**Product:** a hand-turned cutaway engine model for desks and trade-fair tables. It shows a two-stroke engine with two cylinders in line, one on each side of an upright crankshaft.

**Who needs it and why**
- Engine trainers and sales engineers, who have to explain the working cycle to a few people standing round a table.
- Drawings don't show how the crank drives the pistons, or how fresh charge is compressed in a closed room under each piston.

**What it must do**
- Turn endlessly by finger and thumb from the top, with less than 0.1 N m.
- Show from the front and above, without dismantling, the crank, its link to the pistons, both pistons, the gas passages and the cooling-water space.
- Move each piston at least 24 mm.
- Keep each piston within 1 mm of a pure sine wave, so that trainers can check the formula with a ruler.
- Tell neighbouring working parts apart by colour.

**Limits**
- Fits a transport-case space of 350 x 130 x 130 mm, standing as used.
- No more than 1 kg.
- Stands on any flat table; nothing else mates with it.

**Loads and surroundings**
- Survives 0.5 N m at the shaft while someone holds a piston.
- Survives a 100 N press straight down on the shaft.
- Indoors, dry, at room temperature and finger speed. No fuel, pressure or current.
- Moving parts can be replaced at our bench. Threads are ISO metric.

**Business**
- 20 a year, built to order.
- Cost to make: EUR 450 at most, including any tooling, recovered in the first year.

**Maker**
- A model-making firm with milling, turning, laser cutting, several kinds of 3D printing, resin casting and a paint shop. Foundries, moulders, sheet-metal shops and catalogue suppliers are within reach.

---

**What the fingers and the ruler ask for**

I choose a 14 mm throw, so the stroke is 28 mm. That leaves room for lost motion above the 24 mm wanted.

The hard load is 0.5 N m against a held piston. At mid-stroke the push is 0.5 / 0.014 = 36 N. It grows toward dead centre: at 15 degrees it is 0.5 / (0.014 x sin 15°) = 138 N. Closer in, less than 0.5 mm of piston travel remains, and I count on the nylon and the holding hand to give that much. I size the slide for 140 N.

**Why a Scotch yoke**

The closed room under each piston needs a wall that the piston rod passes through, so the rod must move straight. An ordinary connecting rod swings and can't pass it.

A connecting rod with a crosshead could. With a rod of three throws, 42 mm, the piston strays 14² / (2 x 42) = 2.3 mm from a sine wave. The crossheads would also add about 20 mm a side, for some 356 mm overall. Both miss the brief.

A Scotch yoke gives the sine directly. The crankpin carries a 19 mm roller between two flat rod heels 19.3 mm apart. Both rods and their yoke plates form one rigid slide.

**Opening the engine without losing its bearings**

Clear tubes would show the pistons, but not the passages and water space inside the cylinder walls. So I cut the walls:

- The right side of the crankcase, the top cover and the right cylinder lose their upper front sector.
- The left cylinder and its piston are sliced 1 mm above the axis.
- The right piston stays whole.

A sectioned ball bearing can't run. The top bearing is therefore one print, rings and balls together, and the 11.7 mm journal turns in its 12 mm bore. Three quarters of the bore remain, enough to hold the shaft. Below, where nothing is cut, a bought 6201 ball bearing takes weight and thrust.

**A slide that can be put together**

The joined rods measure 200 mm over their spigots, while the crankcase room is 102 mm long. The slide must be built inside. Each rod has a 10 mm thick heel, and two 2.5 mm plates bridge the heels with three shoulder screws at each.

The 14 mm shoulders sit in a 14.2 mm stack, so the nuts can squeeze the nylon by only 0.2 mm.

The plates' 16 x 48 mm slots pass the crank's 14 mm shoulders, with 3 mm left at each end of their travel. A rib on the rear wall runs between the plates with 0.2 mm on each side. At about 37 mm from the axis, and with the rods' own play in their guides, that keeps roll under 1 degree.

The webs are wider than the slots, so the crank is split at the crankpin. A flat lines up the halves and an M3 screw draws them home.

**Pistons that find their own bore**

Printed seats won't put rod and bore exactly on one line. Each 37.2 mm piston has 0.8 mm of play in its 38 mm liner, swivels on a dry pin, and can float 0.8 mm along it.

The piston is 50 mm long. At the outer end the crown stops 3 mm from the head. At the inner end the skirt dips 3 mm into a ring-shaped well in the neck and passes outside the seal holder. Without the well, each cylinder would have to be longer.

**Material and process at 20 a year**

The cost limit rules out moulds. If one simple mould costs EUR 3,000, it adds EUR 150 to each of the first 20, and there are over twenty different printed shapes. Machined aluminium would weigh over 2 kg in these shapes and take many set-ups. Bound gypsum prints in full colour, but is too brittle for slender rods.

I use laser-sintered PA12, with each piece coloured as a whole. It needs no draft or supports, but it asks for these things:

- **Case, covers and cylinders:** hollows open for loose powder. The water jackets have 4 mm drains as well as their cut faces.
- **Crank, rods, bushes and liners:** round features printed upright. Running fits get 0.3 mm of play and sliding fits 0.4 mm.
- **Yoke plates:** printed flat, with bolt holes reamed in a jig.
- **Roller, clevises and right piston:** bores reamed for a closer fit.

**What we buy**

The 6201, socket screws, shoulder screws, self-locking nuts and light-duty spring pins come from catalogues. Brass heat-set inserts carry the screws into the printed parts, because nylon threads would wear with repeated dismantling. Under the cover decks, 10 mm bosses leave 2.2 mm round the 5.6 mm insert holes.

**Order of assembly**

1. Melt in the inserts. Glue the liners, dummy seals and top bearing into their carriers.
2. Bring the left rod in through the window; fit its bush and seal holder.
3. Bolt both plates to the right rod on the bench. Bring this fork in and fit the right bush and holder.
4. Bolt the left heel between the plates and slip in the roller.
5. Raise the lower crank with its ball bearing through the slots and roller; fit the bottom cover.
6. Fit the upper crank, its screw, the top cover and the shaft end.
7. Pin the clevises to the rods, add pistons and pins, then screw on the cylinders.

No moving joint is glued.

**Check against the brief**

- **Space:** met, 316 x 115 x 116.5 mm in a space of 350 x 130 x 130 mm. It stands on the bottom screw heads, since a 15 mm plinth under them would break the height limit. On these alone, about 3 N down on a cylinder's end would tip it. So each cylinder's head has a foot that ends 1 mm above the table, which lifts that to over 100 N at the middle of the end, and to about 20 N at its sides.
- **Mass:** not shown yet. The expected 910 g is only 9% under the 1 kg limit, so a full set must be weighed before release.
- **Piston travel:** met. Play in journal, roller, heels and piston pin adds up to about 1 mm, leaving 27 mm.
- **Sine wave:** met, within about 0.5 mm, half that play, where 1 mm is allowed.
- **Turning effort:** to be tested; 2 N of drag on the slide would take 0.028 N m at mid-stroke.
- **Held piston:** to be tested. At 140 N, the rod's pinned spigot has 16.6 mm² left, so it sees 8.4 MPa on top of the spring pin's own spread. The last degrees before dead centre are the doubt. The peak push there must first be worked out from the slide's stiffness, and the spigot thickened if its notched section can't take it.
- **100 N press:** to be tested. The load passes through the offset crankpin: 100 N x 14 mm = 1.4 N m, or about 18 MPa at its flat. The print breaks near 42 MPa across its layers.
- **View:** met. Under the bore, as in the right cylinder, the piston covers the transfer passage, which shows only as a slit past the crown at the inner end of the stroke. In the left cylinder it runs, with its pocket in the neck, in the rear wall, where the cut lays it open from the flange outward, and the water space stops 2 mm below it. The pocket and the first 7 mm, inside the flange, stay hidden. The front wall won't do, since the liner there keeps the piston pin in. The other parts listed are in view. The roller passes behind the uncut left half of the case for part of each turn.
- **Colours:** met. A yellow roller would merge with the crank and a red one with the yoke plates, so it is white. The guide bushes are white too, and the seal holders between them and the red clevises are yellow. The case and liners are both grey where they meet, but neither moves.
- **Bench repair:** met. The sectioned bearing, liners and seals are replaced with their carriers. All threads are ISO metric, M2 to M4.
- **Cost:** not costed. Tool-free printing, catalogue parts and the one-piece top bearing serve it. Prints, dyeing, bought parts and bench hours have yet to be priced against the EUR 450.

Some weak spots stay open. The 6201's printed seats may come out about 0.15 mm loose or tight, so they need extra stock and machining to size. The seals are rigid and seal nothing, but with no fuel or pressure they needn't. Pressed at one end, the model rocks by half a degree before the foot there lands; the buyer must be asked whether that will do. Where the cut runs out through a head rib of the right cylinder, it leaves a thin sliver that carries nothing and must be trimmed off in the CAD model.

design.py (build123d, millimetres) builds the pieces and their assembly, and ends with product, the parts list, where each made piece names the folder of its shop programs.

FILE: design.py
"""Cutaway desk model of a Scotch-yoke two-stroke flat twin, sintered in PA12."""
from math import cos, degrees, radians, sin, tan

from build123d import *


MATERIAL = "PA12"
REAMED, RUN, SLIDE, PISTON_RUN = 0.2, 0.3, 0.4, 0.8  # play on diameter: in reamed bores, turning as printed, sliding
SEAT, LEAD = 0.2, 0.5  # play of pushed and glued seats; lead-in chamfers
M2, M2_CLEAR, M3, M3_CLEAR, M4, M4_CLEAR, M4_HEAD = 2, 2.4, 3, 3.4, 4, 4.5, 4
INSERT_HOLE = {M2: 3, M3: 4, M4: 5.6}  # brass heat-set inserts carry the threads

# Sections
CUT_DIP, CUT_CORNER = 15, 4  # the window's floor falls toward the front
SLICE_Z = 1  # the left cylinder and piston are open above this height
FAR = 200

# Crankcase, about the point where the bores cross the crank
DECK_Z, DRUM_D, MOUTH_D, NECK_X, NECK_R = 39.5, 95, 70, 68, 37.5
CASE_ROWS = [  # x, front, back, half height, fullness
    (0, 50, 57, 38.5, 5), (12, 50, 57, 38.5, 4.8), (24, 49, 57, 38.5, 4.2), (35, 46, 56, 38.5, 3.6),
    (46, 40, 53, 38, 2.8), (57, NECK_R, 45, NECK_R, 2.2), (NECK_X, NECK_R, NECK_R, NECK_R, 2)]
ROOM_ROWS = [(0, 51, 45.5, 2.3), (12, 51, 45.5, 2.3), (24, 47, 42.5, 2.1), (36, 34, 34, 2)]  # z, half length, half width, fullness
FOOT_L, FOOT_W, FOOT_H, FOOT_Z = 135, 54, 20, -38
MOUNT_Y, MOUNT_W, MOUNT_H = 64, 52, 58
LUG_Y, LUG_W, LUG_H, LUG_HOLE_Y, LUG_HOLE_D = 65, 16, 76, 56.5, 5.5
WELL_D, WELL_DEPTH = 31, 8  # ring-shaped well that takes the piston's skirt
DUCT_Z, DUCT_W, DUCT_H, DUCT_DEPTH = 30, 12, 3, 14.5
COVER_HOLE, CYLINDER_HOLE, HOLDER_HOLE = 7, 11, 11  # blind depths
DECK_BOSS_D, DECK_BOSS_H = 10, COVER_HOLE + 2  # bosses under the decks keep a wall round the cover inserts
GUIDE_Y, GUIDE_W, GUIDE_L = 34.5, 8, 15  # a rib on the rear wall runs between the yoke plates and keeps them level

# Covers and main bearings
COVER_D, COVER_T, COVER_PCD, PILOT_Z = DRUM_D, 2.5, 82, 35
HUB_D, HUB_TOP, HUB_IN, HUB_LIP_D, HUB_BLEND = 40, 56, 30, 28, 10
HUB_IN_R, CUP_D, CUP_H = (22, 26), 46, 3  # the bottom cover's closed bearing cup
BEARING_D, BEARING_W, BALL_D, BALL_PCD, RACE_GAP, SHAFT_SEAL_W = 33, 13, 6, 23, 4, 9.5
SHAFT_SEAL_Z = HUB_IN + 0.5  # the seal lies back in its bore, clear of the crank's boss
BEARING_Z, RACEWAY_D = SHAFT_SEAL_Z + SHAFT_SEAL_W, 5.2
LOWER_D, LOWER_W, LOWER_RINGS = 32, 10, (18.4, 19)  # ball bearing 6201, which carries the crank's weight and thrust
LOWER_GRIP, RELIEF_D, RELIEF_H = 0.05, 27, 2  # it is tight on the journal, and its outer ring alone sits on the cover
COVER_Z = DECK_Z + COVER_T
AXIS_Z = COVER_Z + M4_HEAD  # it stands on the heads of the bottom screws
COVER_ANGLES = [22.5 + 45 * k for k in range(8)]
TOP_ANGLES = COVER_ANGLES[:6]

# Crank
THROW, POSE = 14, 15
SHAFT_D, SHAFT_TOP = 12, 70.5
WEB_IN, WEB_OUT, WEIGHT_R = 19, 29, 32
WEB_SIDE = [(15, 7), (6, 17.5), (-19, 25.5)]
THRUST_D, FLOAT = 15, 0.8  # bosses keep the webs off the covers; end float
EYE_D, EYE_Z, SHOULDER_D, CRANKPIN_D, ROLLER_D = 20, (17, 25), 14, 10, 19
CRANKPIN_L, KEY_FLAT, CRANKPIN_KEY, END_KEY = 9, 1.2, 13, 6  # flats key the crankpin and the shaft end
COLLAR_D, COLLAR_H, END_D, END_GROOVES = 17, 8, 11.5, (1.5, 3.2, 4.9)
COLLAR_Z = BEARING_Z + BEARING_W + 0.5
CRANKPIN_TOP, JOURNAL_TOP = CRANKPIN_L / 2 + CRANKPIN_KEY, COLLAR_Z + END_KEY
CRANKPIN_SEAT, CRANKPIN_BORE, KEY_HOLE = CRANKPIN_TOP + 3.5, 6, 8  # a sunk screw draws each key home
END_SEAT, END_BORE = JOURNAL_TOP + 3, 4.4  # the centre hole is the DIN 974 counterbore for its M2 screw

# Yoke and rods, from the middle of the slot
PLATE_T, PLATE_X, PLATE_Y, PLATE_SIDE, PLATE_CORNER = 2.5, 27, 39.5, 19.5, (14, 37.5)
SLOT_W, SLOT_L = 16, 48
HEEL_X, HEEL_W, HEEL_T = (ROLLER_D + RUN) / 2, 35, 10
BOLT_X, BOLT_YS, DISH = 20, (-13, 0, 13), 0.4
BOLT_D, BOLT_L, BOLT_THREAD = 4, 14, 7  # ISO 7379 shoulder screws in reamed holes set the heels' gap and limit the squeeze
BOLTS = [(side * BOLT_X, y) for side in (1, -1) for y in BOLT_YS]
ROD_D, PIN_X, PIN_D, PIN_L = 9, 107, 7.5, 36.8
PIN_HEAD_D, PIN_HEAD_Y = 9, 15.5  # the pin floats between its head's seat and the liner
CLEVIS_BACK, CLEVIS_W, CLEVIS_H, CLEVIS_L = 14.5, 15, 14, 20
CLEVIS_NECK_D, CLEVIS_NECK_L = 13.5, 1.5  # a round neck carries the rod's socket back from the eye, and clears the holder's screws
CLEVIS_EYE_D, CHEEK_D, CHEEK_T, CHEEK_Y = 11.5, 14.6, 4, 5
SPIGOT_D, SPIGOT_L, DOWEL_D, DOWEL_L, DOWEL_X = 7, 8, 3, 14, 10.5  # rod-end joint with an ISO 13337 spring pin
DOWEL_WALL = 0.25  # the pin is light-duty, so that it doesn't split the nylon spigot

# Rod guides, from the neck's face
BUSH_D, BUSH_L, BUSH_FLANGE_D, BUSH_FLANGE_T = 13, 23, 15, 4.5
KEY_W, KEY_H, LINER_KEY_L = 3, 1.5, 5  # keys set bushes and liners against turning
HOLDER_D, HOLDER_T, HOLDER_PCD, ROD_SEAL_D, ROD_SEAL_W = 30, 7, 23, 14, 5.5

# Piston, from its pin
BORE, SKIRT, CROWN, TOP_LAND = 38, -28, 22, 15
GROOVES, GROOVE_W, GROOVE_DEPTH = (8.2, 11.9), 0.9, 1.2
RIB_Y, RIB_T, RIB_X, PIN_BOSS_D = 6.3, 3.4, 11.5, 13
LIP_Z, LIP_W = 2, 12  # the sliced piston's bosses close this far over the pin
PISTON_INSIDE = [(SKIRT, 0), (SKIRT, 16.5), (3, 16.5), (6, 14.5), (16, 14.5), (19, 12), (19, 0)]

# Cylinder, from the neck's face
FLANGE_T, FLANGE_PCD, BARREL_D = 7, 65, 56
LINER_D, LINER_SPIGOT, LINER_L = 40.5, 5, 70  # the liner ends on a shoulder
LINER_EDGE = 4  # a strip ties the right liner together along its cut
BLOCK_X, BLOCK_W, BLOCK_H, BLOCK_R = 42, 57, 63, 21
CHAMBER_X, HEAD_X, FIN_ROOT, FIN_TIP, HEAD_W = 78, 79, 82, 86, 61
FIN_GAPS, FIN_GAP = (5.8, 14, 22), 4
BOSS_D, BOSS_H, BOSS_HOLE_D, BOSS_HOLE_DEPTH = 11, 11, 4, 8
JACKET_D, RISER_AT, OUTLET_X, OUTLET_D = (44.5, 51), (20, 23.8, -8), 69, 9
UNION_X, UNION_Y, UNION_Z, UNION_D = 23, 14, -30.5, 10  # water inlet under the barrel
DRAIN_D, DRAIN_Z = 4, -19  # inlet and drain of the jacket's lobes, by which the powder leaves
JACKET_SIDE = [(8, -3), (8, -20), (54, -20), (54, -30), (66, -30), (66, -4.5), (77, -4.5), (77, 30), (54, 30), (54, -3)]
SIDE_RIB_X, SIDE_RIB_Z, SIDE_RIB_L, SIDE_RIB_H = 53, (-0.5, -11), 20, 7.5
PLUG_X, PLUG_Z, PLUG_D = 72, -12, 8
PAD_Z, PAD_T, EAR = BLOCK_H / 2, 6, (43, 31)
PAD_SIDE = [(5, 0), (61, 0), (61, 19), (50, 30), (36, 27.5), (14, 19), (6, 6)]
TRUNK_SIDE, TRUNK_H = [(5, 0), (52, 0), (52, 22), (36, 20), (14, 17), (6, 6)], 14
PORT_Z, INLET_AT, INLET_SIZE, INLET_STUD = 8, (20.5, 7.5), (9, 12.5), (20, 17.5)
EXHAUST = [(PAD_Z + 0.5, (43, 12.5), (15.5, 18)), (PORT_Z, (47, 8), (12, 11))]  # z, centre, size
EXHAUST_HOLE_AT, EXHAUST_HOLE_WAY = (39.5, 1.5, 24), (0.3, -0.6, 0.8)
DUCT_SIDE = [(0, DUCT_Z + DUCT_H / 2), (0, DUCT_Z - DUCT_H / 2), (19, 23.5), (19, 26)]
TRANSFER_W, TRANSFER_R, TRANSFER_X = 12, 24, (40, 47)
TRANSFER_TURN, TRANSFER_WALL = -90, 2  # the left passage is turned about the bore into the rear wall; the water keeps clear of it
PROP_X, PROP_L, PROP_W, PROP_GAP = 75, 12, 24, 1  # a foot under each head ends this far above the table
SCREW_ANGLES = [45, 135, 225, 315]  # about the bore, from +y toward +z
CUT_ANGLES = [45, 225, 315]

UP = (Align.CENTER, Align.CENTER, Align.MIN)
DOWN = (Align.CENTER, Align.CENTER, Align.MAX)
OUT = (Align.MIN, Align.CENTER, Align.CENTER)
FLIP, ABOUT = Rot(X=180), Rot(Z=180)


def ring_of(pcd, angles):
    return [(pcd / 2 * cos(radians(a)), pcd / 2 * sin(radians(a))) for a in angles]


def both_ways(rows):
    return [(-row[0], *row[1:]) for row in rows[:0:-1]] + rows


def oval(a, b, fullness):
    """A face between an ellipse (fullness 2) and a rectangle."""
    ways = ring_of(2, range(0, 360, 10))
    sizes = [(abs(u) ** fullness + abs(v) ** fullness) ** (-1 / fullness) for u, v in ways]
    points = [Vector(a * u * s, b * v * s) for (u, v), s in zip(ways, sizes)]
    return Face(Wire([Edge.make_spline(points, periodic=True, parameters=list(range(len(points) + 1)))]))


def keyed(d):
    """A round section with one flat."""
    with BuildSketch() as section:
        Circle(d / 2)
        split(bisect_by=Plane.YZ.offset(d / 2 - KEY_FLAT), keep=Keep.BOTTOM)
    return section.sketch


def turned(points, axis):
    """A ring from its half section: (x, r) about X, or (r, z) about Z."""
    with BuildPart() as ring:
        with BuildSketch(Plane.XZ):
            Polygon(*points, align=None)
        revolve(axis=axis)
    return ring.part


def opened(part, start=-FAR / 2):
    """The piece less its upper front sector, from x = start on."""
    with BuildPart() as piece:
        add(part)
        with BuildPart(mode=Mode.SUBTRACT) as sector:
            with BuildSketch(Plane.YZ.offset(start)):
                Polygon((0, 0), (0, FAR), (-FAR, FAR), (-FAR, -FAR * tan(radians(CUT_DIP))), align=None)
            extrude(amount=2 * FAR, dir=(1, 0, 0))
            fillet(sector.faces().sort_by(Axis.X)[0].edges().sort_by(Axis.Z)[0], CUT_CORNER)
    return piece.part


def sliced(part, start=-FAR / 2):
    """The piece less its upper half, from x = start on."""
    with BuildPart() as piece:
        add(part)
        with Locations((start, 0, SLICE_Z)):
            Box(FAR, FAR, FAR, align=(Align.MIN, Align.CENTER, Align.MIN), mode=Mode.SUBTRACT)
    return piece.part


def on_decks(z):
    """The places of the cover screws, top then bottom, each with its z looking out of the case."""
    return [way * Pos(x, y, z) for way, angles in ((Rot(), TOP_ANGLES), (FLIP, COVER_ANGLES)) for x, y in ring_of(COVER_PCD, angles)]


def on_necks(pcd, out=0):
    """The places of a ring of screws, right neck then left, each with its z looking out of the case."""
    return [way * Pos(NECK_X + out, y, z) * Rot(Y=90)
            for way, angles in ((Rot(), CUT_ANGLES), (ABOUT, SCREW_ANGLES)) for y, z in ring_of(pcd, angles)]


def make_crankcase():
    with BuildPart() as case:
        loft([Plane.YZ.offset(x) * Pos((back - front) / 2, 0) * oval((back + front) / 2, high, n)
              for x, front, back, high, n in both_ways(CASE_ROWS)])
        Cylinder(DRUM_D / 2, 2 * DECK_Z)
        with Locations((0, 0, FOOT_Z)):
            Box(FOOT_L, FOOT_W, FOOT_H, align=UP)
        with BuildPart() as mount:
            with BuildSketch(Plane.XZ):
                RectangleRounded(MOUNT_W, MOUNT_H, 6)
            extrude(amount=-MOUNT_Y)
            fillet(mount.faces().sort_by(Axis.Y)[-1].edges(), 2)
        with BuildSketch(Plane.XZ):
            RectangleRounded(LUG_W, LUG_H, 1)
        extrude(amount=-LUG_Y)
        with Locations((0, LUG_HOLE_Y)):
            Hole(LUG_HOLE_D / 2)
        loft([Plane.XY.offset(z) * oval(a, b, n) for z, a, b, n in both_ways(ROOM_ROWS)], mode=Mode.SUBTRACT)
        Hole(MOUTH_D / 2)
        with Locations(*on_decks(DECK_Z)):
            Cylinder(DECK_BOSS_D / 2, DECK_BOSS_H, align=DOWN)
        with BuildPart() as guide:
            with Locations((0, GUIDE_Y + GUIDE_L / 2)):
                Box(GUIDE_W, GUIDE_L, HEEL_T - SLIDE)
            chamfer(guide.edges(), LEAD)
        for side in (1, -1):
            face = Plane((side * NECK_X, 0, 0), x_dir=(0, side, 0), z_dir=(side, 0, 0))
            with Locations(face):
                CounterBoreHole(BUSH_D / 2, BUSH_FLANGE_D / 2, BUSH_FLANGE_T, BUSH_L)
                Box(KEY_W, BUSH_FLANGE_D / 2 + KEY_H, BUSH_FLANGE_T, align=(Align.CENTER, Align.MAX, Align.MAX), mode=Mode.SUBTRACT)
            with BuildSketch(face):
                Circle(LINER_D / 2)
                Rectangle(TRANSFER_W, TRANSFER_R, rotation=0 if side > 0 else TRANSFER_TURN, align=(Align.CENTER, Align.MAX))
                Circle(WELL_D / 2, mode=Mode.SUBTRACT)
            extrude(amount=-WELL_DEPTH, mode=Mode.SUBTRACT)
            with BuildSketch(face), Locations((0, DUCT_Z)):
                Rectangle(DUCT_W, DUCT_H)
            extrude(amount=-DUCT_DEPTH, mode=Mode.SUBTRACT)
        for places, d, depth in ((on_decks(DECK_Z), M4, COVER_HOLE), (on_necks(FLANGE_PCD), M4, CYLINDER_HOLE),
                                 (on_necks(HOLDER_PCD), M3, HOLDER_HOLE)):
            with Locations(*places):
                Cylinder(INSERT_HOLE[d] / 2, depth, align=DOWN, mode=Mode.SUBTRACT)
    return opened(case.part, 0)


def cover(angles):
    """Disc, pilot and inner hub, the inside looking down; z as in the crankcase."""
    pilot = (MOUTH_D - RUN) / 2
    with BuildPart() as disc:
        add(turned([(0, HUB_IN), (HUB_IN_R[0], HUB_IN), (HUB_IN_R[1], PILOT_Z), (pilot - LEAD, PILOT_Z), (pilot, PILOT_Z + LEAD),
                    (pilot, DECK_Z), (COVER_D / 2, DECK_Z), (COVER_D / 2, COVER_Z), (0, COVER_Z)], Axis.Z))
        with Locations(*ring_of(COVER_PCD, angles)):
            Hole(M4_CLEAR / 2)
    return disc.part


def make_top_cover():
    with BuildPart() as top:
        add(cover(TOP_ANGLES))
        with Locations((0, 0, COVER_Z)):
            Cylinder(HUB_D / 2, HUB_TOP - COVER_Z, align=UP)
        fillet(top.edges().filter_by(GeomType.CIRCLE).filter_by(lambda e: abs(e.radius - HUB_D / 2) < 0.01).sort_by(Axis.Z)[0], HUB_BLEND)
        fillet(top.edges().sort_by(Axis.Z)[-1], 1.2)
        Hole(HUB_LIP_D / 2)
        Cylinder(BEARING_D / 2, BEARING_Z + BEARING_W, align=UP, mode=Mode.SUBTRACT)
    return opened(top.part, 0)


def make_bottom_cover():
    with BuildPart() as bottom:
        add(cover(COVER_ANGLES))
        with Locations((0, 0, COVER_Z)):
            Cone(CUP_D / 2, HUB_D / 2, CUP_H, align=UP)
        Cylinder(LOWER_D / 2, HUB_IN + LOWER_W, align=UP, mode=Mode.SUBTRACT)
        chamfer(bottom.faces().sort_by(Axis.Z)[0].inner_wires()[0].edges(), LEAD)
        Cylinder(RELIEF_D / 2, HUB_IN + LOWER_W + RELIEF_H, align=UP, mode=Mode.SUBTRACT)
    return bottom.part


def make_top_bearing():
    # Sectioned rings cannot turn: rings and balls are one print, and the journal runs in its bore
    with BuildPart() as bearing:
        with BuildSketch(Plane.XZ):
            with Locations((SHAFT_D / 2, 0)):
                Rectangle((BEARING_D - SEAT - SHAFT_D) / 2, BEARING_W, align=Align.MIN)
            with Locations((BALL_PCD / 2, BEARING_W / 2)):
                Rectangle(RACE_GAP, BEARING_W, mode=Mode.SUBTRACT)
                Circle(RACEWAY_D / 2, mode=Mode.SUBTRACT)
        revolve(axis=Axis.Z)
        with Locations((0, 0, BEARING_W / 2)), PolarLocations(BALL_PCD / 2, 8, start_angle=22.5):
            Sphere(BALL_D / 2, rotation=(0, 0, 90))
    return opened(bearing.part, 0)


def make_shaft_seal():
    # A rigid dummy that clears the shaft and seals nothing
    inner, outer = (SHAFT_D + SEAT) / 2, (BEARING_D - SEAT) / 2
    return opened(turned([(inner, 0), (outer, 0), (outer, SHAFT_SEAL_W), (outer - 2, SHAFT_SEAL_W),
                          (outer - 2, SHAFT_SEAL_W - 1.5), (inner, SHAFT_SEAL_W - 1.5)], Axis.Z), 0)


def crank_half(thrust_z):
    """Counterweighted web with its thrust boss and crankpin shoulder, the boss looking up."""
    with BuildPart() as half:
        with BuildSketch(Plane.XY.offset(WEB_IN)):
            with BuildLine():
                side = Polyline(*WEB_SIDE[::-1], *[(x, -y) for x, y in WEB_SIDE])
                ThreePointArc(side @ 0, (-WEIGHT_R, 0), side @ 1)
            make_face()
        extrude(amount=WEB_OUT - WEB_IN, dir=(0, 0, 1))
        with Locations((THROW, 0, EYE_Z[0])):
            Cylinder(EYE_D / 2, EYE_Z[1] - EYE_Z[0], align=UP)
            Cylinder(SHOULDER_D / 2, EYE_Z[0] - CRANKPIN_L / 2, align=DOWN)
        with Locations((0, 0, WEB_OUT)):
            Cylinder(THRUST_D / 2, thrust_z - WEB_OUT, align=UP)
    return half.part


def keyed_pin(d, start, top, key, thread):
    """A round pin whose top is a key, with a lead-in and the hole for an insert. It seats on its end."""
    with BuildPart() as pin:
        with Locations((0, 0, start)):
            Cylinder(d / 2, top - key - SEAT - start, align=UP)
        with BuildSketch(Plane.XY.offset(top)):
            add(keyed(d))
        extrude(amount=-key - SEAT)
        chamfer(pin.faces().sort_by(Axis.Z)[-1].edges(), LEAD)
        with Locations((0, 0, top)):
            Hole(INSERT_HOLE[thread] / 2, KEY_HOLE)
    return pin.part


def make_upper_crank():
    with BuildPart() as crank:
        add(crank_half(SHAFT_SEAL_Z - FLOAT))
        add(keyed_pin(SHAFT_D - RUN, WEB_OUT, JOURNAL_TOP, END_KEY, M2))
        with BuildSketch(Plane.XY.offset(CRANKPIN_L / 2)), Locations((THROW, 0)):
            add(keyed(CRANKPIN_D - REAMED + SEAT))
        extrude(amount=CRANKPIN_KEY, mode=Mode.SUBTRACT)
        with Locations((THROW, 0, WEB_OUT)):
            CounterBoreHole(M3_CLEAR / 2, CRANKPIN_BORE / 2, WEB_OUT - CRANKPIN_SEAT)
    return crank.part


def make_lower_crank():
    with BuildPart() as crank:
        add(crank_half(HUB_IN), rotation=(180, 0, 0))
        with Locations((0, 0, -HUB_IN)):
            Cylinder((SHAFT_D + LOWER_GRIP) / 2, LOWER_W, align=DOWN)
        chamfer(crank.edges().sort_by(Axis.Z)[0], LEAD)
        with Locations((THROW, 0)):
            add(keyed_pin(CRANKPIN_D - REAMED, -CRANKPIN_L / 2, CRANKPIN_TOP, CRANKPIN_KEY, M3))
    return crank.part


def make_shaft_end():
    high = SHAFT_TOP - COLLAR_Z
    with BuildPart() as end:
        Cylinder(COLLAR_D / 2, COLLAR_H, align=UP)
        chamfer(end.edges().sort_by(Axis.Z)[-1], 1.5)
        Cylinder(END_D / 2, high, align=UP)
        with Locations(*[(0, 0, COLLAR_H + z) for z in END_GROOVES]):
            Torus(END_D / 2 + 0.1, 0.5, mode=Mode.SUBTRACT)
        with Locations((0, 0, high)):
            CounterBoreHole(M2_CLEAR / 2, END_BORE / 2, SHAFT_TOP - END_SEAT)
        extrude(keyed(SHAFT_D - RUN + SEAT), END_KEY, mode=Mode.SUBTRACT)
    return end.part


def make_roller():
    # It rides between the crank's shoulders, clear of the plates
    with BuildPart() as roller:
        Cylinder(ROLLER_D / 2, CRANKPIN_L - SLIDE)
        Hole(CRANKPIN_D / 2)
        chamfer(roller.edges().filter_by(GeomType.CIRCLE), LEAD)
    return roller.part


def make_yoke_plate():
    x, y = PLATE_CORNER
    with BuildPart() as plate:
        with BuildSketch():
            with BuildLine():
                Polyline((x, y), (PLATE_X, PLATE_SIDE), (PLATE_X, -PLATE_SIDE), (x, -y))
                mirror(about=Plane.YZ)
                for side in (1, -1):
                    ThreePointArc((x, side * y), (0, side * PLATE_Y), (-x, side * y))
            make_face()
            SlotOverall(SLOT_L, SLOT_W, rotation=90, mode=Mode.SUBTRACT)
            with Locations(*BOLTS):
                Circle(BOLT_D / 2, mode=Mode.SUBTRACT)
        extrude(amount=PLATE_T, dir=(0, 0, 1))
        with BuildSketch(Plane.XY.offset(PLATE_T)), Locations(*BOLTS):
            Ellipse(5.5, 4)
        extrude(amount=-DISH, mode=Mode.SUBTRACT)
    return plate.part


def make_rod():
    shoulder = PIN_X - CLEVIS_BACK
    with BuildPart() as rod:
        with Locations((HEEL_X, 0)):
            Box(PLATE_X - HEEL_X, HEEL_W, HEEL_T, align=OUT)
        chamfer(rod.faces().sort_by(Axis.X)[0].edges(), LEAD)
        with Locations(Plane.YZ.offset(PLATE_X)):
            Cylinder((ROD_D - SLIDE) / 2, shoulder - PLATE_X, align=UP)
        with Locations(Plane.YZ.offset(shoulder)):
            Cylinder((SPIGOT_D - SEAT) / 2, SPIGOT_L - 0.5, align=UP)
        chamfer(rod.edges().sort_by(Axis.X)[-1], LEAD)
        with Locations(*[(BOLT_X, y) for y in BOLT_YS]):
            Hole(BOLT_D / 2)
        with Locations(Pos(PIN_X - DOWEL_X) * Rot(X=90)):
            Hole(DOWEL_D / 2)
    return rod.part

def make_left_guide_bush():
    bore, body, flange = ROD_D / 2, (BUSH_D - SEAT) / 2, (BUSH_FLANGE_D - SEAT) / 2
    with BuildPart() as bush:
        add(turned([(0, bore), (0, flange), (-BUSH_FLANGE_T, flange), (-BUSH_FLANGE_T, body), (-BUSH_L, body),
                    (-BUSH_L, bore + LEAD), (LEAD - BUSH_L, bore)], Axis.X))
        with Locations((0, 0, -body)):
            Box(BUSH_FLANGE_T, KEY_W - SEAT, flange - body + KEY_H, align=(Align.MAX, Align.CENTER, Align.MAX))
    return bush.part


def make_right_guide_bush():
    return opened(make_left_guide_bush())

def make_left_seal_holder(angles=SCREW_ANGLES):
    with BuildPart() as holder:
        with BuildSketch(Plane.YZ):
            Circle(HOLDER_D / 2)
            with Locations(*ring_of(HOLDER_PCD, angles)):
                Circle(M3_CLEAR / 2, mode=Mode.SUBTRACT)
        extrude(amount=HOLDER_T)
        with Locations(Plane.YZ.offset(HOLDER_T)):
            CounterBoreHole(ROD_D / 2 + 1, ROD_SEAL_D / 2, ROD_SEAL_W)
    return holder.part


def make_right_seal_holder():
    return opened(make_left_seal_holder(CUT_ANGLES))


def make_left_rod_seal():
    # A rigid dummy that clears the rod and seals nothing
    inner, outer = (ROD_D + SEAT) / 2, (ROD_SEAL_D - SEAT) / 2
    return turned([(0, inner), (0, outer), (ROD_SEAL_W, outer), (ROD_SEAL_W, inner)], Axis.X)


def make_right_rod_seal():
    return opened(make_left_rod_seal())


def make_clevis():
    with BuildPart() as clevis:
        Box(CLEVIS_BACK - CLEVIS_NECK_L, CLEVIS_W, CLEVIS_H, align=(Align.MAX, Align.CENTER, Align.CENTER))
        fillet(clevis.edges().filter_by(Axis.X), 1.5)
        with Locations(Plane.YZ.offset(-CLEVIS_BACK)):
            Cylinder(CLEVIS_NECK_D / 2, CLEVIS_NECK_L, align=UP)
        with Locations(Plane.XZ):
            Cylinder(CLEVIS_EYE_D / 2, CLEVIS_L - PISTON_RUN)
            with Locations((0, 0, CHEEK_Y), (0, 0, -CHEEK_Y)):
                Cylinder(CHEEK_D / 2, CHEEK_T)
            Hole(PIN_D / 2)
            with Locations((-DOWEL_X, 0)):
                Hole(DOWEL_D / 2)
        with Locations(Plane.YZ.offset(-CLEVIS_BACK)):
            Cylinder(SPIGOT_D / 2, SPIGOT_L, align=UP, mode=Mode.SUBTRACT)
    return clevis.part


def make_piston_pin():
    # Dry in piston and clevis, so that the piston lines itself up in the bore; its ends are domed to clear the liner
    with BuildPart() as pin:
        with Locations(Rot(X=-90)):
            Cylinder((PIN_D - REAMED) / 2, 2 * PIN_L)
            with Locations((0, 0, PIN_HEAD_Y)):
                Cylinder((PIN_HEAD_D - SLIDE) / 2, PIN_L, align=UP)
            Sphere(PIN_L / 2, mode=Mode.INTERSECT)
    return pin.part


def make_right_piston():
    r = (BORE - PISTON_RUN) / 2
    with BuildPart() as inside:
        add(turned(PISTON_INSIDE, Axis.X))
        with Locations((RIB_X, RIB_Y), (RIB_X, -RIB_Y)):
            Box(CROWN, RIB_T, BORE, align=OUT, mode=Mode.SUBTRACT)
        with Locations(Plane.XZ.offset(CLEVIS_L / 2), Plane.XZ.offset(-CLEVIS_L / 2 - r)):
            Cylinder(PIN_BOSS_D / 2, r, align=UP, mode=Mode.SUBTRACT)
    with BuildPart() as piston:
        with BuildSketch(Plane.XZ) as section:
            Polygon((SKIRT, 0), (CROWN, 0), (CROWN, r - 2.5), (TOP_LAND, r), (SKIRT, r), align=None)
            fillet(section.vertices().group_by(Axis.X)[-1].sort_by(Axis.Y)[-1], 3)
            with Locations(*[(x, r) for x in GROOVES]):
                Rectangle(GROOVE_W, 2 * GROOVE_DEPTH, mode=Mode.SUBTRACT)
        revolve(axis=Axis.X)
        add(inside.part, mode=Mode.SUBTRACT)
        with Locations(Pos(Y=r) * Rot(X=-90)):
            CounterBoreHole(PIN_D / 2, PIN_HEAD_D / 2, r - PIN_HEAD_Y)
    return piston.part


def make_left_piston():
    with BuildPart() as piston:
        add(make_right_piston())
        with BuildSketch(Plane.XZ):
            with Locations((0, SLICE_Z)):
                Rectangle(FAR, FAR, align=(Align.CENTER, Align.MIN))
            Rectangle(LIP_W, 2 * LIP_Z, mode=Mode.SUBTRACT)
        extrude(amount=BORE, both=True, mode=Mode.SUBTRACT)
    return piston.part


def ports():
    """Inlet and exhaust, from the port pad into the bore."""
    with BuildPart() as passages:
        with BuildSketch(Plane.XY.offset(PORT_Z)), Locations(INLET_AT):
            RectangleRounded(*INLET_SIZE, 3.5)
        extrude(amount=PAD_Z)
        for z, at, size in EXHAUST:
            with BuildSketch(Plane.XY.offset(z)), Locations(at):
                RectangleRounded(*size, 2.5)
        loft()
    return passages.part


def duct():
    """From a blind pocket in the neck through the flange, toward the inlet."""
    with BuildPart() as passage:
        with BuildSketch(Plane.XZ):
            Polygon(*DUCT_SIDE, align=None)
        extrude(amount=DUCT_W / 2, both=True)
    return passage.part


def liner(turn=0):
    inner, outer = BORE / 2, (LINER_D - SEAT) / 2
    with BuildPart() as tube:
        add(turned([(-LINER_SPIGOT, inner), (-LINER_SPIGOT, outer), (LINER_L, outer), (LINER_L, inner)], Axis.X))
        with Locations((0, outer + KEY_H)):
            Box(LINER_KEY_L, KEY_H + 0.5, KEY_W - SEAT, align=(Align.MIN, Align.MAX, Align.CENTER))
        with Locations(Pos(TRANSFER_X[0]) * Rot(X=turn)):
            Box(TRANSFER_X[1] - TRANSFER_X[0], TRANSFER_W, TRANSFER_R, align=(Align.MIN, Align.CENTER, Align.MAX), mode=Mode.SUBTRACT)
        with Locations(Pos(PLUG_X, 0, PLUG_Z) * Rot(X=90)):
            Cylinder(PLUG_D / 2, FAR, mode=Mode.SUBTRACT)
    return tube.part


def make_right_liner():
    return opened(liner() - split(ports(), Plane.XZ.offset(-LINER_EDGE), Keep.BOTTOM))


def make_left_liner():
    return sliced(liner(TRANSFER_TURN), FLANGE_T)


def jacket(turn=0):
    """Water space: a ring round the chamber, a lobe down each flank, and a riser."""
    inner, outer = (d / 2 for d in JACKET_D)
    with BuildPart() as water:
        add(turned([(0, inner), (0, outer), (HEAD_X, outer), (HEAD_X, inner)], Axis.X))
        with BuildSketch(Plane.XZ):
            Polygon(*JACKET_SIDE, align=None)
        extrude(amount=BORE, both=True, mode=Mode.INTERSECT)
        with Locations(Rot(X=turn)):
            Box(TRANSFER_X[1] + TRANSFER_WALL, TRANSFER_W + 2 * TRANSFER_WALL, TRANSFER_R + TRANSFER_WALL,
                align=(Align.MIN, Align.CENTER, Align.MAX), mode=Mode.SUBTRACT)
        with BuildSketch(Plane(RISER_AT)):
            SlotOverall(11, 3.6)
        extrude(amount=13)
        with Locations((UNION_X, UNION_Y, DRAIN_Z), (UNION_X, -UNION_Y, DRAIN_Z)):
            Cylinder(DRAIN_D / 2, BARREL_D / 2, align=DOWN)
    return water.part


def cylinder(angles, turn=0):
    with BuildPart() as barrel:
        with Locations(Plane.YZ):
            Cylinder(NECK_R, FLANGE_T, align=UP)
            Cylinder(BARREL_D / 2, HEAD_X, align=UP)
        with BuildPart() as block:
            with BuildSketch(Plane.YZ.offset(BLOCK_X)):
                RectangleRounded(BLOCK_W, BLOCK_H, BLOCK_R)
            extrude(amount=HEAD_X - BLOCK_X)
            fillet(block.faces().sort_by(Axis.X)[0].edges(), 2)
        with BuildPart() as head:
            with BuildSketch(Plane.YZ.offset(HEAD_X)):
                RectangleRounded(HEAD_W, BLOCK_H, BLOCK_R)
            extrude(amount=FIN_TIP - HEAD_X)
            fillet(head.faces().sort_by(Axis.X)[-1].edges(), 4.5)
            with Locations(*[(FIN_ROOT, 0, side * z) for z in FIN_GAPS for side in (1, -1)]):
                Box(FIN_TIP, FAR, FIN_GAP, align=OUT, mode=Mode.SUBTRACT)
            with Locations(Plane.YZ.offset(HEAD_X)):
                Cylinder(BOSS_D / 2, BOSS_H, align=UP)
            with Locations(Plane.YZ.offset(HEAD_X + BOSS_H)):
                Hole(BOSS_HOLE_D / 2, BOSS_HOLE_DEPTH)
        with BuildPart() as ribs:
            with Locations(*[(SIDE_RIB_X, 0, z) for z in SIDE_RIB_Z]):
                Box(SIDE_RIB_L, HEAD_W + 1, SIDE_RIB_H)
            fillet(ribs.edges(), 2.4)
        with BuildPart() as union:
            with Locations((UNION_X, -UNION_Y, UNION_Z)):
                Cylinder(UNION_D / 2, BARREL_D / 2, align=UP)
            fillet(union.edges().sort_by(Axis.Z)[0], 1)
        with BuildSketch(Plane.XY.offset(PROP_GAP - AXIS_Z)), Locations((PROP_X, 0)):
            RectangleRounded(PROP_L, PROP_W, 3)
        extrude(amount=AXIS_Z - PROP_GAP - BLOCK_H / 2 + 3)  # 3 mm into the rounded block
        with BuildPart(mode=Mode.SUBTRACT) as bore:
            with Locations(Plane.YZ):
                Cylinder(BORE / 2, CHAMBER_X, align=UP)
                Cylinder(LINER_D / 2, LINER_L, align=UP)
            fillet(bore.edges().sort_by(Axis.X)[-1], 4)
            Box(LINER_KEY_L + LEAD, LINER_D / 2 + KEY_H, KEY_W, align=(Align.MIN, Align.MIN, Align.CENTER))
        add(jacket(turn), mode=Mode.SUBTRACT)
        with Locations(Rot(X=turn)):
            Box(TRANSFER_X[1], TRANSFER_W, TRANSFER_R, align=(Align.MIN, Align.CENTER, Align.MAX), mode=Mode.SUBTRACT)
        with Locations(Pos(PLUG_X, 0, PLUG_Z) * Rot(X=90)):
            Cylinder(PLUG_D / 2, FAR, mode=Mode.SUBTRACT)
        with Locations(Plane.YZ.offset(FLANGE_T)), Locations(*ring_of(FLANGE_PCD, angles)):
            Cylinder(M4_CLEAR / 2, FLANGE_T, align=DOWN, mode=Mode.SUBTRACT)
    return barrel.part


def make_right_cylinder():
    with BuildPart() as pad:
        with BuildSketch(Plane.XY.offset(PAD_Z)) as outline:
            Polygon(*PAD_SIDE, align=None)
            fillet(outline.vertices().filter_by(lambda v: v.Y > 1), 6)
            with Locations(EAR):
                Circle(6)
        extrude(amount=PAD_T, dir=(0, 0, -1))
        with BuildSketch(Plane.XY.offset(PAD_Z - PAD_T)):
            Polygon(*TRUNK_SIDE, align=None)
        extrude(amount=TRUNK_H, dir=(0, 0, -1))
        with Locations(Plane.YZ):
            Cylinder(JACKET_D[1] / 2 + 1, FAR, mode=Mode.SUBTRACT)
            with Locations(ring_of(FLANGE_PCD, CUT_ANGLES)[0]):
                Cylinder(4.2, 32, align=UP, mode=Mode.SUBTRACT)  # room for the screw and its key
    with BuildPart() as right:
        add([cylinder(CUT_ANGLES), pad.part])
        add([ports(), duct()], mode=Mode.SUBTRACT)
        with Locations(Plane(EXHAUST_HOLE_AT, z_dir=EXHAUST_HOLE_WAY)):
            Cylinder(2.5, 22, mode=Mode.SUBTRACT)
        with Locations((0, 0, PAD_Z)):
            with Locations(EAR):
                Hole(M3_CLEAR / 2, PAD_T)
            with Locations(INLET_STUD):
                Hole(M3 / 2, 3.5)
            with Locations((OUTLET_X, 0)):
                Hole(OUTLET_D / 2, 7.5)
    return opened(right.part)


def make_left_cylinder():
    return sliced(cylinder(SCREW_ANGLES, TRANSFER_TURN) - duct(), FLANGE_T)


def make_screw(d, length, head_d, head_h, key):
    with BuildPart() as screw:
        Cylinder(head_d / 2, head_h, align=UP)
        fillet(screw.edges().sort_by(Axis.Z)[-1], 0.15 * head_h)
        Cylinder(d / 2, length, align=DOWN)
        with BuildSketch(Plane.XY.offset(head_h)):
            RegularPolygon(key / 2, 6, major_radius=False)
        extrude(amount=-0.6 * head_h, mode=Mode.SUBTRACT)
    return screw.part


def make_yoke_bolt():
    with BuildPart() as bolt:
        add(make_screw(M3, BOLT_L + BOLT_THREAD, 7, 3, 2))
        Cylinder((BOLT_D - 0.02) / 2, BOLT_L, align=DOWN)
    return bolt.part


def make_nut():
    with BuildPart() as nut:
        with BuildSketch():
            RegularPolygon(5.5 / 2, 6, major_radius=False)
        extrude(amount=2.4)
        Cylinder(2.6, 4, align=UP)
        Hole(M3 / 2)
    return nut.part


def make_sleeve(outer, inner, length, align=UP):
    """A bought bearing ring, spring pin or insert."""
    with BuildPart() as sleeve:
        Cylinder(outer / 2, length, align=align)
        Hole(inner / 2)
    return sleeve.part


def make_insert(d, length):
    return make_sleeve(INSERT_HOLE[d], d, length, DOWN)


if __name__ == "__main__":
    centre = Pos(0, 0, AXIS_Z)
    crank = centre * Rot(Z=POSE)
    crankpin = crank * Pos(THROW)
    slide = centre * Pos(crankpin.position.X)
    right, left = centre * Pos(NECK_X), centre * ABOUT * Pos(NECK_X)
    ends = [slide * Pos(PIN_X), slide * ABOUT * Pos(PIN_X)]
    bolts = [slide * Pos(x, y) for x, y in BOLTS]
    seat = HEEL_T / 2 + PLATE_T - DISH

    plate, rod, clevis, pin, nut = make_yoke_plate(), make_rod(), make_clevis(), make_piston_pin(), make_nut()
    cover_screw, cylinder_screw = make_screw(M4, 8, 7, M4_HEAD, 3), make_screw(M4, 16, 7, M4_HEAD, 3)
    holder_screw, yoke_bolt, dowel = make_screw(M3, 16, 5.5, 3, 2.5), make_yoke_bolt(), make_sleeve(DOWEL_D, DOWEL_D - 2 * DOWEL_WALL, DOWEL_L)
    cover_insert, cylinder_insert, holder_insert = make_insert(M4, 6), make_insert(M4, 8), make_insert(M3, 6)

    assembly = Compound(children=[
        centre * make_crankcase(),  # Crankcase-1
        centre * make_top_cover(),  # Top cover-1
        centre * FLIP * make_bottom_cover(),  # Bottom cover-1
        centre * Pos(Z=BEARING_Z) * make_top_bearing(),  # Top bearing-1
        centre * FLIP * Pos(Z=HUB_IN) * make_sleeve(LOWER_D, LOWER_RINGS[1], LOWER_W),  # Bottom bearing-1
        centre * FLIP * Pos(Z=HUB_IN) * make_sleeve(LOWER_RINGS[0], SHAFT_D, LOWER_W),  # Bottom inner ring-1
        centre * Pos(Z=SHAFT_SEAL_Z) * make_shaft_seal(),  # Shaft seal-1
        crank * make_upper_crank(),  # Upper crank-1
        crank * make_lower_crank(),  # Lower crank-1
        crank * Pos(Z=COLLAR_Z) * make_shaft_end(),  # Shaft end-1
        crank * Pos(Z=JOURNAL_TOP) * make_insert(M2, 5),  # Shaft insert-1
        crank * Pos(Z=END_SEAT) * make_screw(M2, 8, 3.8, 2, 1.5),  # Shaft screw-1
        crankpin * Pos(Z=CRANKPIN_TOP) * make_insert(M3, 6),  # Crankpin insert-1
        crankpin * Pos(Z=CRANKPIN_SEAT) * make_screw(M3, 10, 5.5, 3, 2.5),  # Crankpin screw-1
        crankpin * make_roller(),  # Roller-1
        *[slide * way * Pos(Z=HEEL_T / 2) * plate for way in (Rot(), FLIP)],  # Yoke plate
        *[slide * way * rod for way in (Rot(), ABOUT)],  # Rod
        *[at * Pos(Z=seat) * yoke_bolt for at in bolts],  # Yoke bolt
        *[at * FLIP * Pos(Z=seat) * nut for at in bolts],  # Yoke nut
        *[at * clevis for at in ends],  # Clevis
        *[at * Pos(-DOWEL_X, DOWEL_L / 2) * Rot(X=90) * dowel for at in ends],  # Rod-end pin
        *[at * pin for at in ends],  # Piston pin
        ends[0] * make_right_piston(),  # Right piston-1
        ends[1] * make_left_piston(),  # Left piston-1
        right * make_right_guide_bush(),  # Right guide bush-1
        left * make_left_guide_bush(),  # Left guide bush-1
        right * make_right_seal_holder(),  # Right seal holder-1
        left * make_left_seal_holder(),  # Left seal holder-1
        right * Pos(HOLDER_T - ROD_SEAL_W) * make_right_rod_seal(),  # Right rod seal-1
        left * Pos(HOLDER_T - ROD_SEAL_W) * make_left_rod_seal(),  # Left rod seal-1
        right * make_right_liner(),  # Right liner-1
        left * make_left_liner(),  # Left liner-1
        right * make_right_cylinder(),  # Right cylinder-1
        left * make_left_cylinder(),  # Left cylinder-1
        *[centre * at * cover_screw for at in on_decks(COVER_Z)],  # Cover screw
        *[centre * at * cylinder_screw for at in on_necks(FLANGE_PCD, FLANGE_T)],  # Cylinder screw
        *[centre * at * holder_screw for at in on_necks(HOLDER_PCD, HOLDER_T)],  # Holder screw
        *[centre * at * cover_insert for at in on_decks(DECK_Z)],  # Cover insert
        *[centre * at * cylinder_insert for at in on_necks(FLANGE_PCD)],  # Cylinder insert
        *[centre * at * holder_insert for at in on_necks(HOLDER_PCD)],  # Holder insert
    ])

    colours = {
        "#9a9ba1": ["Crankcase"], "#1a958c": ["Top cover", "Bottom cover", "Right rod seal", "Left rod seal"],
        "#4a4e58": ["Top bearing"], "#0f5c9c": ["Shaft seal", "Rod"],
        "#c9c23c": ["Upper crank", "Lower crank", "Shaft end", "Right seal holder", "Left seal holder"],
        "#ab4144": ["Yoke plate", "Clevis"],
        "#cc7446": ["Piston pin"], "#ebe8df": ["Right piston", "Left piston", "Roller", "Right guide bush", "Left guide bush"],
        "#a9a9ad": ["Right liner", "Left liner"], "#2c566c": ["Right cylinder", "Left cylinder"]}
    white = {"finish": "white plastic", "material": "PA6"}
    dark = {"finish": "blackened steel"}
    sides, neck_screws = [(1, "Right"), (2, "Left")], [range(1, 4), range(4, 8)]
    swivel = round(degrees(PISTON_RUN / 2 / -SKIRT), 1)
    through_window = [[6, -1.5, 0], [0, -7.5, 7], [2, -8, 1.3], [5.7, -8.3, 0], [0, -5, 2], [0, -65, 0]]

    def copies(name, count):
        return [f"{name}-{k + 1}" for k in range(count)]

    def gland(side, way, screws):
        return [{"put": [f"{side} guide bush-1"], "from": [way, 0, 0], "travel": 80},
                {"group": f"{side} gland", "steps": [{"put": [f"{side} seal holder-1"]}, {"put": [f"{side} rod seal-1"], "from": [way, 0, 0], "travel": 10}]},
                {"put": [f"@{side} gland"], "from": [way, 0, 0], "travel": 60},
                {"put": [f"Holder screw-{n}" for n in screws], "from": [way, 0, 0], "travel": 20}]

    def m4_insert(length):
        return {"bought": f"heat-set insert M4x{length} for a {INSERT_HOLE[M4]} hole", "material": "brass", "finish": "brass",
                "threads": [{"male": False, "d": M4, "pitch": 0.7, "from": [0, 0, 0], "to": [0, 0, -length]}]}

    cover_inserts, cylinder_inserts, holder_inserts = copies("Cover insert", 14), copies("Cylinder insert", 7), copies("Holder insert", 7)
    yoke_bolts, yoke_nuts = copies("Yoke bolt", 6), copies("Yoke nut", 6)

    product = {
        "name": "Cutaway model of a Scotch-yoke flat twin",
        "yearly": 20,
        "pieces": {
            **{name: {"folder": name.lower().replace(" ", "_"), "material": MATERIAL, "finish": f"{colour} plastic"}
               for colour, names in colours.items() for name in names},  # the white prints are dyed
            "Cover screw": {"bought": "ISO4762 M4x8", **white},
            "Cylinder screw": {"bought": "ISO4762 M4x16", **white},
            "Holder screw": {"bought": "ISO4762 M3x16", **dark},
            "Crankpin screw": {"bought": "ISO4762 M3x10", **dark},
            "Shaft screw": {"bought": "ISO4762 M2x8", **dark},
            "Yoke bolt": {"bought": "shoulder screw ISO 7379, shoulder 4 x 14, thread M3", "material": "steel", **dark,
                          "threads": [{"male": True, "d": M3, "pitch": 0.5, "from": [0, 0, -BOLT_L], "to": [0, 0, -BOLT_L - BOLT_THREAD]}]},
            "Yoke nut": {"bought": "ISO10511 M3", **dark},  # self-locking, as the yoke shuttles
            "Cover insert": m4_insert(6),
            "Cylinder insert": m4_insert(8),
            "Holder insert": {"bought": "INSERT M3x6"},
            "Crankpin insert": {"bought": "INSERT M3x6"},
            "Shaft insert": {"bought": "INSERT M2x5"},
            "Bottom bearing": {"bought": "BEARING 6201"},
            "Bottom inner ring": {"bought": "BEARING 6201"},
            "Rod-end pin": {"bought": "light-duty spring pin ISO 13337 3x14", "material": "spring steel", **dark}},
        "bodies": {
            "case": ["Crankcase-1"],
            "crank": ["Upper crank-1", "Lower crank-1", "Shaft end-1", "Shaft insert-1", "Shaft screw-1",
                      "Crankpin insert-1", "Crankpin screw-1", "Bottom inner ring-1"],
            "roller": ["Roller-1"],
            "yoke": [*copies("Yoke plate", 2), *copies("Rod", 2), *yoke_bolts, *yoke_nuts, *copies("Clevis", 2), *copies("Rod-end pin", 2)],
            **{f"{side.lower()} piston": [f"{side} piston-1", f"Piston pin-{k}"] for k, side in sides}},

        "joins": [
            *[[insert, "Crankcase-1", "press"] for insert in cover_inserts + cylinder_inserts + holder_inserts],  # knurled and melted in
            ["Shaft insert-1", "Upper crank-1", "press"], ["Crankpin insert-1", "Lower crank-1", "press"],
            ["Bottom inner ring-1", "Lower crank-1", "press"],
            ["Top bearing-1", "Top cover-1", "glue"], ["Shaft seal-1", "Top cover-1", "glue"],
            *[join for k, side in sides for join in (
                [f"{side} liner-1", f"{side} cylinder-1", "glue"], [f"{side} rod seal-1", f"{side} seal holder-1", "glue"],
                [f"Rod-end pin-{k}", f"Clevis-{k}", "press"], [f"Rod-end pin-{k}", f"Rod-{k}", "press"])]],
        "joints": [
            {"name": "crank", "type": "hinge", "on": "case", "moves": "crank", "at": centre.position, "axis": [0, 0, 1]},
            {"name": "roller", "type": "hinge", "on": "crank", "moves": "roller", "at": crankpin.position, "axis": [0, 0, 1]},
            # The crank's dead centres end the stroke
            {"name": "stroke", "type": "slide", "on": "case", "moves": "yoke", "at": slide.position, "axis": [1, 0, 0],
             "range": [-THROW - slide.position.X, THROW - slide.position.X]},
            # Each piston swivels on its pin as far as its liner lets it
            *[{"name": f"{side.lower()} wrist", "type": "hinge", "on": "yoke", "moves": f"{side.lower()} piston",
               "at": ends[k - 1].position, "axis": [0, 1, 0], "range": [-swivel, swivel]} for k, side in sides]],
        "loops": [{"between": ["yoke", "roller"], "type": "slot", "at": crankpin.position, "axis": [0, 0, 1], "along": [0, 1, 0]}],
        "order": [
            {"put": ["Crankcase-1"]},
            {"put": cover_inserts[:6], "from": [0, 0, 1], "travel": 10},
            {"put": cover_inserts[6:], "from": [0, 0, -1], "travel": 10},
            {"put": cylinder_inserts[:3] + holder_inserts[:3], "from": [1, 0, 0], "travel": 10},
            {"put": cylinder_inserts[3:] + holder_inserts[3:], "from": [-1, 0, 0], "travel": 10},
            {"put": ["Rod-2"], "path": [[39, 0, 0], [5, -19, 6], [110, 0, 0]]},
            *gland("Left", -1, neck_screws[1]),

            # Both plates are bolted to the right rod on the bench, and go in through the window and onto the guide rib
            {"group": "fork", "steps": [
                {"put": ["Yoke plate-2"]}, {"put": ["Rod-1"], "from": [0, 0, 1], "travel": 15},
                {"put": ["Yoke plate-1"], "from": [0, 0, 1], "travel": 15},
                {"put": yoke_bolts[:3], "from": [0, 0, 1], "travel": 25}, {"put": yoke_nuts[:3], "from": [0, 0, -1], "travel": 10}]},
            {"put": ["@fork"], "path": through_window, "aside": {"Rod-2": [-25, 0, 0]}},
            *gland("Right", 1, neck_screws[0]),
            # The left heel slides back between the plates, under the open mouths
            {"put": yoke_bolts[3:], "from": [0, 0, 1], "travel": 60},
            {"put": yoke_nuts[3:], "from": [0, 0, -1], "travel": 40},
            {"put": ["Roller-1"], "from": [0, -1, 0], "travel": 70},
            {"group": "lower half", "steps": [
                {"put": ["Lower crank-1"]}, {"put": ["Crankpin insert-1"], "from": [0, 0, 1], "travel": 10},
                {"put": ["Bottom bearing-1", "Bottom inner ring-1"], "from": [0, 0, -1], "travel": 15}]},
            {"put": ["@lower half"], "from": [0, 0, -1], "travel": 70},
            {"put": ["Bottom cover-1"], "from": [0, 0, -1], "travel": 20},
            {"put": copies("Cover screw", 14)[6:], "from": [0, 0, -1], "travel": 15},
            {"group": "upper half", "steps": [{"put": ["Upper crank-1"]}, {"put": ["Shaft insert-1"], "from": [0, 0, 1], "travel": 10}]},
            {"put": ["@upper half"], "from": [0, 0, 1], "travel": 40},
            # This screw gets its last turn through the window once the top cover lines up the journals
            {"put": ["Crankpin screw-1"], "from": [0, 0, 1], "travel": 30},
            {"group": "top", "steps": [{"put": ["Top cover-1"]}, {"put": ["Top bearing-1"], "from": [0, 0, -1], "travel": 30},
                                       {"put": ["Shaft seal-1"], "from": [0, 0, -1], "travel": 15}]},
            {"put": ["@top"], "from": [0, 0, 1], "travel": 40},
            {"put": copies("Cover screw", 6), "from": [0, 0, 1], "travel": 15},
            {"put": ["Shaft end-1"], "from": [0, 0, 1], "travel": 15},
            {"put": ["Shaft screw-1"], "from": [0, 0, 1], "travel": 20},
            *[step for (k, side), way, screws in zip(sides, (1, -1), neck_screws) for step in (
                {"put": [f"Clevis-{k}"], "from": [way, 0, 0], "travel": 15},
                {"put": [f"Rod-end pin-{k}"], "from": [0, -1, 0], "travel": 20},
                {"put": [f"{side} piston-1"], "from": [way, 0, 0], "travel": 45},
                {"put": [f"Piston pin-{k}"], "from": [0, way, 0], "travel": 40},
                {"group": f"{side} barrel", "steps": [{"put": [f"{side} cylinder-1"]}, {"put": [f"{side} liner-1"], "from": [-way, 0, 0], "travel": 80}]},
                {"put": [f"@{side} barrel"], "from": [way, 0, 0], "travel": 90},
                *[{"put": [f"Cylinder screw-{n}"], "path": [[18 * way, 0, 0], [0, on_necks(FLANGE_PCD)[n - 1].position.Y, 0]]} for n in screws])]],
        "show": [{"move": {"crank": 1080}, "seconds": 6, "steady": True}],
        "spec": {"size": [316, 115, 116.5], "grams": 910,
                 "work": [{"drive": "crank", "by": "finger", "out": "stroke", "travel": 2 * THROW, "newtons": 2}],
                 "loads": [{"joint": "crank", "newton_metres": 0.5},  # two fingers at full force against a held piston
                           {"on": "Shaft end-1", "newtons": 100, "way": [0, 0, -1]}]},
    }
